Hi, the qPCR labs we supply keep asking for a clear stick-on sealing film for their PCR plates: one sheet per plate, used once, no heat sealer. It has to stop the wells drying out or contaminating each other, and the cycler has to read fluorescence through it. We'd need two million sheets a year, at about 15 cents each to make. They ship flat, 100 to a bag, and our bag takes a stack of up to 160 × 90 mm.

It must fit standard ANSI/SLAS plates with 96 or 384 wells. The outer well rims span 106 × 70 mm on the 96 and 107.5 × 71.5 mm on the 384. The smallest plate top is 122.5 × 80.5 mm, and nothing may stick out past it in the cycler when the sheet is centred. People lay these by hand, so every well must still be covered if the sheet lands 2 mm off in either direction. They wear gloves, and their fingers must never need to touch the side that faces the samples. Apart from rubbing it down, no step from bag to cycler should take more than a 5 N pull.

Samples cycle up to 95 °C under a lid at up to 110 °C, and the lids press with anything from 50 to 300 N. The openings on a 96-well plate are 5.5 mm across. Some sealed plates go into a −70 °C freezer. Keep it under 0.15 mm thick over the wells so the lids still close properly. Afterwards it has to peel off in one piece with less than 20 N, so people can get at their samples.

The designer's answer:

**How big the sealed area can be**

The plate sets both limits. The 384-well rims are the wider set, at 107.5 × 71.5 mm. With 2 mm of misplacement on each side, the film must be at least 111.5 × 75.5 mm. The smallest plate top allows at most 122.5 × 80.5 mm. I take 116 × 77 mm, near the middle of both ranges.

Centred, that leaves 4.25 mm beyond the 384 rims at the ends and 2.75 mm at the sides. The film edge stays 3.25 mm and 1.75 mm inside the plate top.

**Somewhere to hold it**

A sheet of 116 × 77 mm that is sticky all over can't be laid without touching the adhesive. It needs dry grips, and these must be gone before the plate enters the cycler. I add 12.5 mm at each short end, which makes the sheet 141 × 77 mm. Left on, the ends would overhang the smallest plate top by 9.25 mm each.

Grips on the long sides would give a shorter span to hold taut. But 77 + 2 × 12.5 = 102 mm doesn't fit a 90 mm bag.

There are two ways to make the ends dry. The adhesive could be coated in a zone that stops short of the ends. That needs a special roll, and every cut must then be held in register with the coating. Or the roll is coated all over and a strip of the protective liner stays on each end. The second way uses liner that is there anyway and lets one plain roll serve the whole sheet, so the cost aim decides for it. Each strip is 9.5 mm wide, enough for a gloved finger and thumb.

**Film and adhesive for 110 °C and −70 °C**

The face film is clear, biaxially oriented polyester, 0.05 mm thick. Oriented polypropylene is cheaper but starts to shrink near the lid's temperature, and shrinkage would drag the seal across the rims.

The adhesive is 0.05 mm of pressure-sensitive silicone. Acrylic costs less but turns glassy well above −70 °C. Corona treatment anchors the silicone to the film, so that it leaves the plate with the film. Together they are 0.10 mm thick.

The load on the seal comes from the wells. At 95 °C, vapour and warmed air raise the pressure by about 110 kPa. On a 5.5 mm opening (23.8 mm²) that is 2.6 N, or about 250 N over 96 wells. A 300 N lid carries all of it. A 50 N lid leaves 200 N to the adhesive, about 2.1 N per well. Spread round 17.3 mm of opening edge, that is 12 N/dm.

Removal sets the upper limit: 20 N over a 77 mm front is 26 N/dm. I aim for a peel strength of 15 N/dm on polypropylene, which gives 11.6 N to remove. The window is narrow, and silicone holds less when hot than at room temperature. So the roll must be bought to a peel specification with both limits: over 12 N/dm at 110 °C, and under 26 N/dm at room temperature.

**A liner that opens without a fingernail**

A liner in one piece would leave no dry ends once it is off, and its edge would have to be picked up with gloves on. Two slits through the liner alone part it into a centre piece 121.9 mm long and the two end strips. Bending an end down, away from the liner, opens the slit. The liner is 0.075 mm polyester against 0.05 mm of film, so it is (0.075/0.05)³ = 3.4 times as stiff, and its edge tends to stand straight while the film bends away. Both ends are alike, so the peel can start from either.

Silicone adhesive bonds to ordinary silicone release coats, so the liner carries fluorosilicone. I specify a release of at most 5 N/dm, which is 3.85 N over 77 mm. White makes the liner easy to tell from the clear film. Curled back to a 10 mm inside radius it strains by 0.0375/10.04 = 0.4%, so it springs flat and doesn't crease.

**Ends that hold, then tear**

Each end comes off along a row of 31 knife cuts, 2.2 mm long at a pitch of 2.5 mm, with 30 bridges of 0.3 mm between them. One bridge breaks at 0.3 × 0.05 mm × 200 MPa = 3 N. While the film is held taut they share the load: 5 N is 0.17 N each. Pulled from a corner, they break in turn. Bridges of 0.5 mm would need 5 N each and use up the whole allowance. The outermost cuts run out through the sheet's edges, so the tear has a start.

The tear line can't share a place with the slit, because one rule cuts through everything and the other must spare the film. Outside the slit, the tear would leave a sliver of strip on the plate. So it lies 3 mm inside the strips, 58 mm from the centre, and 4.25 mm clear of the nearest well rim. This has two costs. A 3 mm band of bare adhesive lies beside each grip and adds 0.45 N to the tear at 15 N/dm. The cuts also pass through the liner, which keeps its own 0.3 mm bridges but could tear there if pulled hard at one corner.

**One roll, one stroke**

At two million sheets, the film is bought as a coated roll, already laminated to its liner. The web is 141 mm wide and each sheet takes 77 mm of it. Square corners let neighbouring sheets share a cut, so nothing is wasted. One steel-rule die makes the two slits, the two tear lines and the cut-off together, so no layer has to be laid in register. At 30 strokes a minute the year's volume takes about 1,100 hours.

The price of this is the depth of the slitting rules. They must part the liner and stop within 0.05 mm of adhesive, so the film and adhesive beneath it have to be even in thickness.

**Order of assembly**

1. At the roll's supplier, run the coated film adhesive side up.
2. Nip the liner onto it there, release side down, still as one web.
3. Slit the laminate to 141 mm.
4. Slit the liner, perforate and cut off in one stroke.
5. Inspect, count 100 and bag flat.

**Check against the brief**

- Two million a year: met at 30 strokes a minute, in about 1,100 hours.
- 15 cents a sheet: not costed. The single roll, the strips cut from the liner and the cutting without waste serve it, but quotes for the coated roll and the cutting are still needed.
- Bag of 160 × 90 mm: met, at 141 × 77 mm.
- Wells covered when 2 mm off: met, with 0.75 mm left beyond the 384 rims at the sides.
- Inside the plate top when centred: met, by 1.75 mm at the sides. A sheet that lands 2 mm off sideways overhangs the smallest plate by 0.25 mm.
- Fingers off the adhesive: met while laying the film, by the strips, though the 3 mm bands beside them are bare. Missed at removal: the grips are gone by then, and a lifted corner has to be pinched on its sticky border, outside the wells. Before release, one end must be changed to keep a dry edge to lift the used film by, inside the plate top and clear of the wells, and its grip must still tear off at under 5 N. Moving that end's slit inward and its tear line outside the slit would leave such an edge, under a sliver of strip. But each bridge would then be film and liner together, and break at 0.3 × 0.125 mm × 200 MPa = 7.5 N. The dry edge would also lie loose on the plate, so tearing off the grip could lift the seal beside it. The width of the bridges, and how the edge is held down during the tear, have to be worked out and tried on plates. The model doesn't have this change yet: both its ends are still alike and leave no dry edge once the grips are torn off.
- Pull under 5 N: to be tested. The liner should need at most 3.85 N and the tear about 3.5 N.
- Under 0.15 mm over the wells: met, at 0.10 mm.
- Sealing from −70 °C to a 110 °C lid: to be tested. The materials suit the range; the 50 N lid is the hard case. It isn't shown that the adhesive keeps the 12 N/dm this needs when hot. If the supplier's hot peel figures fall short, the adhesive must change.
- Fluorescence reading: to be tested. No cut lies over a well.
- Removal in one piece under 20 N: to be tested, with 11.6 N expected.

Three weak spots remain. A pull of about 3 N on one corner while laying the film can start the tear early. The perforation is a second soft line 3 mm from the slit, so a bend may settle there and lift the liner less readily. The slitting depth still has to be proved on the press. For the first two, the width of the bridges and the distance from slit to tear line must be settled before the die is ordered, with the tear still under 5 N.

design.py (build123d, millimetres) builds the pieces and their assembly, and ends with product, the parts list, where each made piece names the folder of its shop programs. Its other words: bodies: what moves as one, the first standing still; joins: how the copies of a body hold; joints: a tree, each at 0 in the pose drawn; holds_by: the pair that keeps a setting, or hand, or load; loose: taken away before the rest moves; flexible: thin and springy; order: each copy with the way it comes from, and how far; show: about six seconds of the product at work; stands: false if it is held, hung or bolted down; limbs: a latch, tab or flap that bends as part of its piece; yearly: how many are made in a year; spec: the ratings, loads, sizes and flows of such a product.

FILE: design.py
"""Adhesive optical sealing film for PCR plates, lying adhesive side up with its liner peeled back."""
from math import cos, radians, sin, tan

from build123d import *


# The sheet covers the well rims of an ANSI/SLAS plate: 106 x 70 with 96 wells, about 107.5 x 71.5 with 384.
LENGTH = 141
WIDTH = 77
FILM = 0.05  # clear polyester
ADHESIVE = 0.05  # low-tack coat on the film's top that seals on the rims
LINER = 0.075  # white polyester, release coat underneath
BOND = FILM + ADHESIVE  # height of the adhesive face
CUT = 0.05  # a knife leaves a closed slit and no slug; this is the narrowest cut of the shop's dies
TAB = 9.5  # dry grip at each end
TAB_X = (LENGTH - TAB) / 2
LINER_LENGTH = LENGTH - 2 * (TAB + CUT)
KISS_X = (LINER_LENGTH + CUT) / 2  # the two slits through the liner alone

# The tear lines go through film and liner. With its ends torn off, the film stays inside the 122.5 x 80.5 top of an SBS plate.
TEAR_SPAN = 116
TEAR_INSET = (LINER_LENGTH - TEAR_SPAN) / 2  # from each end of the centre liner
PERFORATIONS = 31  # cuts in each line; the outer two run out through the edges and start the tear
PERFORATION_PITCH = 2.5
BRIDGE = 0.3  # each breaks at about 3 N

CURL = [(8, 0, 29, 11), (19, -4, 12, 63), (37.5, 3, 10, 45), (49.5, 7, 11, 27),
        (61, 15, 10, 16), (69.5, 22, 27, 18), (86, 30, 50, 10)]
RULINGS = 8  # steps in each bend


def tear_line(x):
    with BuildSketch() as cuts:
        with Locations((x, 0)), GridLocations(0, PERFORATION_PITCH, 1, PERFORATIONS):
            Rectangle(CUT, PERFORATION_PITCH - BRIDGE)
    return cuts.sketch


def make_face_film():
    """Film and adhesive are one coated web."""
    with BuildPart() as film:
        with BuildSketch():
            Rectangle(LENGTH, WIDTH)
            add([tear_line(-TEAR_SPAN / 2), tear_line(TEAR_SPAN / 2)], mode=Mode.SUBTRACT)
        extrude(amount=BOND)
    return film.part


def make_tab_strip():
    with BuildPart() as strip:
        with BuildSketch():
            Rectangle(TAB, WIDTH)
        extrude(amount=LINER)
    return strip.part


def bend_length(slant, radius, angle):
    """What a slanted bend takes of the liner's length."""
    return radians(angle) * (radius + LINER / 2) / cos(radians(slant))


def line_across(x, slant, width=WIDTH):
    """The ends of a slanted line across the flat liner, front first."""
    return [(x + y * tan(radians(slant)), y) for y in (-width / 2, width / 2)]


def make_centre_liner(curl=CURL):
    """Flats and bends in turn, from the end that still sticks. With no curl it is the flat liner as cut and sold."""
    flat, start = Location(), line_across(0, 0)
    with BuildPart() as liner:
        for x, slant, radius, angle in curl:
            # The flat before the bend
            with BuildSketch(flat):
                Polygon(*line_across(x, slant), *reversed(start), align=None)
            extrude(amount=LINER)
            # The bend: the section turns about the slanted axis and drifts along it
            length, outer = bend_length(slant, radius, angle), radius + LINER
            axis, drift = flat * Pos(x, 0, outer) * Rot(Z=-slant), length * sin(radians(slant))
            rulings = [axis * Pos(Y=drift * k / RULINGS) * Rot(Y=-angle * k / RULINGS) * Pos(Z=-outer)
                       for k in range(RULINGS + 1)]
            with BuildSketch(*[ruling * Pos(Z=LINER / 2) * Rot(Y=90) for ruling in rulings]):
                Rectangle(LINER, WIDTH / cos(radians(slant)))
            loft()
            flat, start = rulings[-1] * Rot(Z=slant) * Pos(X=-x - length), line_across(x + length, slant)
        # The free end
        with BuildSketch(flat):
            Polygon(*line_across(LINER_LENGTH, 0), *reversed(start), align=None)
        extrude(amount=LINER)
        # A tear line near each end
        with BuildSketch(Location(), flat * Pos(X=TEAR_SPAN)):
            add(tear_line(TEAR_INSET))
        extrude(amount=2 * LINER, both=True, mode=Mode.SUBTRACT)
    return liner.part


def sheet_as_sold():
    """Flat and covered, as it leaves the die: the film, then the liner's three lanes from left to right."""
    lanes = [(-TAB_X, make_tab_strip()), (-LINER_LENGTH / 2, make_centre_liner(curl=[])), (TAB_X, make_tab_strip())]
    return Compound([make_face_film(), *(Pos(x, 0, BOND) * lane for x, lane in lanes)])


if __name__ == "__main__":
    tab_strip = make_tab_strip()
    assembly = Compound(children=[
        Location((0, 0, 0)) * make_face_film(),  # Face film-1
        Location((-LINER_LENGTH / 2, 0, BOND)) * make_centre_liner(),  # Centre liner-1
        Location((-TAB_X, 0, BOND)) * tab_strip,  # Tab strip-1
        Location((TAB_X, 0, BOND)) * tab_strip,  # Tab strip-2
    ])

FILM_STOCK = f"clear polyester {FILM}, corona-treated, coated with {ADHESIVE} of pressure-sensitive silicone adhesive"
LINER_STOCK = f"white polyester {LINER}, with a fluorosilicone release coat against the adhesive"

# Each end folds on its tear line.
FOLD = 170  # either way
BEND, TEAR = -45, -120  # both toward the dry face: to open the slit, and to tear away from the plate
TAB_GRIP = [LENGTH / 2 - 3, 0, BOND + LINER]
CORNER_GRIP = [LENGTH / 2 - 3, 5 - WIDTH / 2, BOND + LINER]

# The liner flexes in its curl, and then leaves the adhesive up and backward.
STUCK = CURL[0][0]  # length that still clings to the adhesive
FLEX_X, FLEX_Z, FLEX_SLANT = -32.8, 10, 4
CURL_UP, CURL_BACK = -90, 15
PEEL = 50
LINER_GRIP = [-100, 3, 37]


def end_limb(name, side):
    x0, x1 = sorted([side * TEAR_SPAN / 2, side * LENGTH])
    return {"name": name, "of": "Face film-1", "box": [[x0, -WIDTH, -1], [x1, WIDTH, 1]],
            "at": [side * TEAR_SPAN / 2, 0, FILM], "axis": [0, -side, 0], "range": [-FOLD, FOLD],
            "after": {"peel": PEEL} if side < 0 else {}}


def strip_tack(strip, tab, side):
    """A strip rides on its tab by tack alone. The user leaves it on as a grip, but it peels off like the centre liner."""
    return {"name": f"{strip} peel", "type": "slide", "on": tab, "moves": strip, "at": [side * TAB_X, 0, BOND],
            "axis": [0, 0, 1], "range": [0, TAB], "loose": True}


product = {
    "name": "Adhesive PCR plate sealing film",
    "yearly": 2000000,
    "pieces": {
        "Face film": {"folder": "face_film", "material": "polyester film", "stock": FILM_STOCK, "finish": "clear", "flexible": True},
        "Centre liner": {"folder": "centre_liner", "material": "polyester film", "stock": LINER_STOCK,
                         "finish": "white plastic", "flexible": True},
        "Tab strip": {"folder": "tab_strip", "material": "polyester film", "stock": LINER_STOCK,
                      "finish": "white plastic", "flexible": True},
    },
    "bodies": {"sheet": ["Face film-1"], "liner": ["Centre liner-1"], "left strip": ["Tab strip-1"], "right strip": ["Tab strip-2"]},
    "joins": [],  # the release coat under centre liner and strips keeps the adhesive from bonding to them
    # The liner clings by tack and peels along its whole length
    "joints": [{"name": "peel", "type": "slide", "on": "sheet", "moves": "liner", "at": [STUCK - LINER_LENGTH / 2, 0, BOND],
                "axis": [-1, 0, 1], "range": [0, PEEL], "loose": True},
               strip_tack("left strip", "left tab", -1), strip_tack("right strip", "right tab", 1)],
    "limbs": [{"name": "curl", "of": "Centre liner-1", "box": [[-LENGTH, -WIDTH, FLEX_Z], [LENGTH, WIDTH, LENGTH]],
               "at": [FLEX_X, 0, BOND + FLEX_Z], "axis": [tan(radians(FLEX_SLANT)), -1, 0], "range": [CURL_UP, CURL_BACK],
               "holds_by": "posed"},
              end_limb("left tab", -1), end_limb("right tab", 1)],
    "order": [{"put": ["Face film-1"]},
              {"group": "liner web", "steps": [{"put": ["Centre liner-1"]},
                                               {"put": ["Tab strip-1", "Tab strip-2"], "from": [0, 0, 1], "travel": 10}]},
              {"put": ["@liner web"], "from": [0, 0, 1], "travel": 10}],
    "show": [
        {"move": {"curl": CURL_UP / 3}, "seconds": 0.8},
        {"move": {"curl": CURL_BACK}, "seconds": 1.2},
        {"move": {"peel": PEEL, "curl": 0}, "seconds": 1.6},
        {"move": {"left tab": TEAR}, "seconds": 1.2},
        {"move": {"right tab": TEAR}, "seconds": 1.2},
    ],
    "stands": False,  # both hands hold the sheet while it is peeled and laid
    "spec": {
        "grams": 2.5,
        "wetted": ["Face film-1"],  # its adhesive face
        "meets": ["water", "ethanol"],
        "range_c": [-70, 100],  # the seal's rating
        "celsius": [-70, 110],  # the dry face also lies under the cycler's heated lid
        "mates": [],  # the flat adhesive face lies on the plate's rims and has no standard shape of its own
        "acts": [
            {"act": "take sheet from bag", "mate": "bag", "grip": "Tab strip-2", "at": TAB_GRIP, "by": ["weight", "static cling"],
             "curve": [[0, 0], [2, 0.3], [LENGTH, 0.025]], "source": "worked"},
            {"act": "bend tab down to open the slit", "joint": "right tab", "from": 0, "to": BEND,
             "grip": "Tab strip-2", "at": TAB_GRIP, "hold": "Face film-1", "by": ["Face film-1", "adhesive"],
             "curve": [[0, 0], [-20, 0.15], [-25, 0.03], [BEND, 0.05]], "source": "worked"},
            {"act": "draw liner back", "joint": "curl", "from": CURL_UP, "to": CURL_BACK,
             "grip": "Centre liner-1", "at": LINER_GRIP, "hold": "Tab strip-2", "by": ["Centre liner-1", "adhesive"],
             "curve": [[CURL_UP, 0], [CURL_UP + 5, 1.3], [CURL_UP + 10, 1], [CURL_BACK, 1]], "source": "worked, 1.3 N/dm of release"},
            {"act": "pull liner off", "joint": "peel", "from": 0, "to": PEEL,
             "grip": "curl", "at": LINER_GRIP, "hold": "Tab strip-2", "by": ["adhesive"],
             "curve": [[0, 0], [2, 1.3], [4, 1], [2 * STUCK, 1], [2 * STUCK + 1, 0.01], [PEEL, 0.01]],
             "source": "worked, 1.3 N/dm of release"},
            {"act": "lay film taut on plate", "mate": "SBS plate", "grip": "Tab strip-2", "at": TAB_GRIP,
             "hold": "Tab strip-1", "by": ["tension in the film", "adhesive"],
             "curve": [[0, 0], [2, 2], [48, 2], [50, 4]], "source": "worked"},
            # One stroke of a paddle; the user makes two each way and one round the edge
            {"act": "rub film down", "mate": "SBS plate", "grip": "Face film-1", "at": [0, 0, 0],
             "by": ["paddle friction under 30 N", "adhesive"],
             "curve": [[0, 0], [1, 11], [3, 9], [TEAR_SPAN, 9]], "source": "worked"},
            {"act": "tear off tab from its corner", "joint": "right tab", "from": 0, "to": TEAR,
             "grip": "Tab strip-2", "at": CORNER_GRIP, "hold": "Face film-1", "by": ["perforation bridges", "adhesive"],
             "curve": [[0, 0], [-10, 0.45], [-30, 3.5], [-35, 0.45], [-70, 3.5], [-75, 0.45], [-115, 3.5], [TEAR, 0]],
             "source": "worked, 200 MPa on one bridge at a time and 15 N/dm on the band"},
            {"act": "seal peel", "mate": "SBS plate", "grip": "Face film-1", "at": [TEAR_SPAN / 2 - 3, 3 - WIDTH / 2, 0],
             "by": ["adhesive"], "curve": [[0, 0], [5, 12], [14, 6], [23, 12], [200, 12], [2 * TEAR_SPAN, 0]],
             "source": "worked, 15 N/dm on polypropylene"},
        ],
    },
}
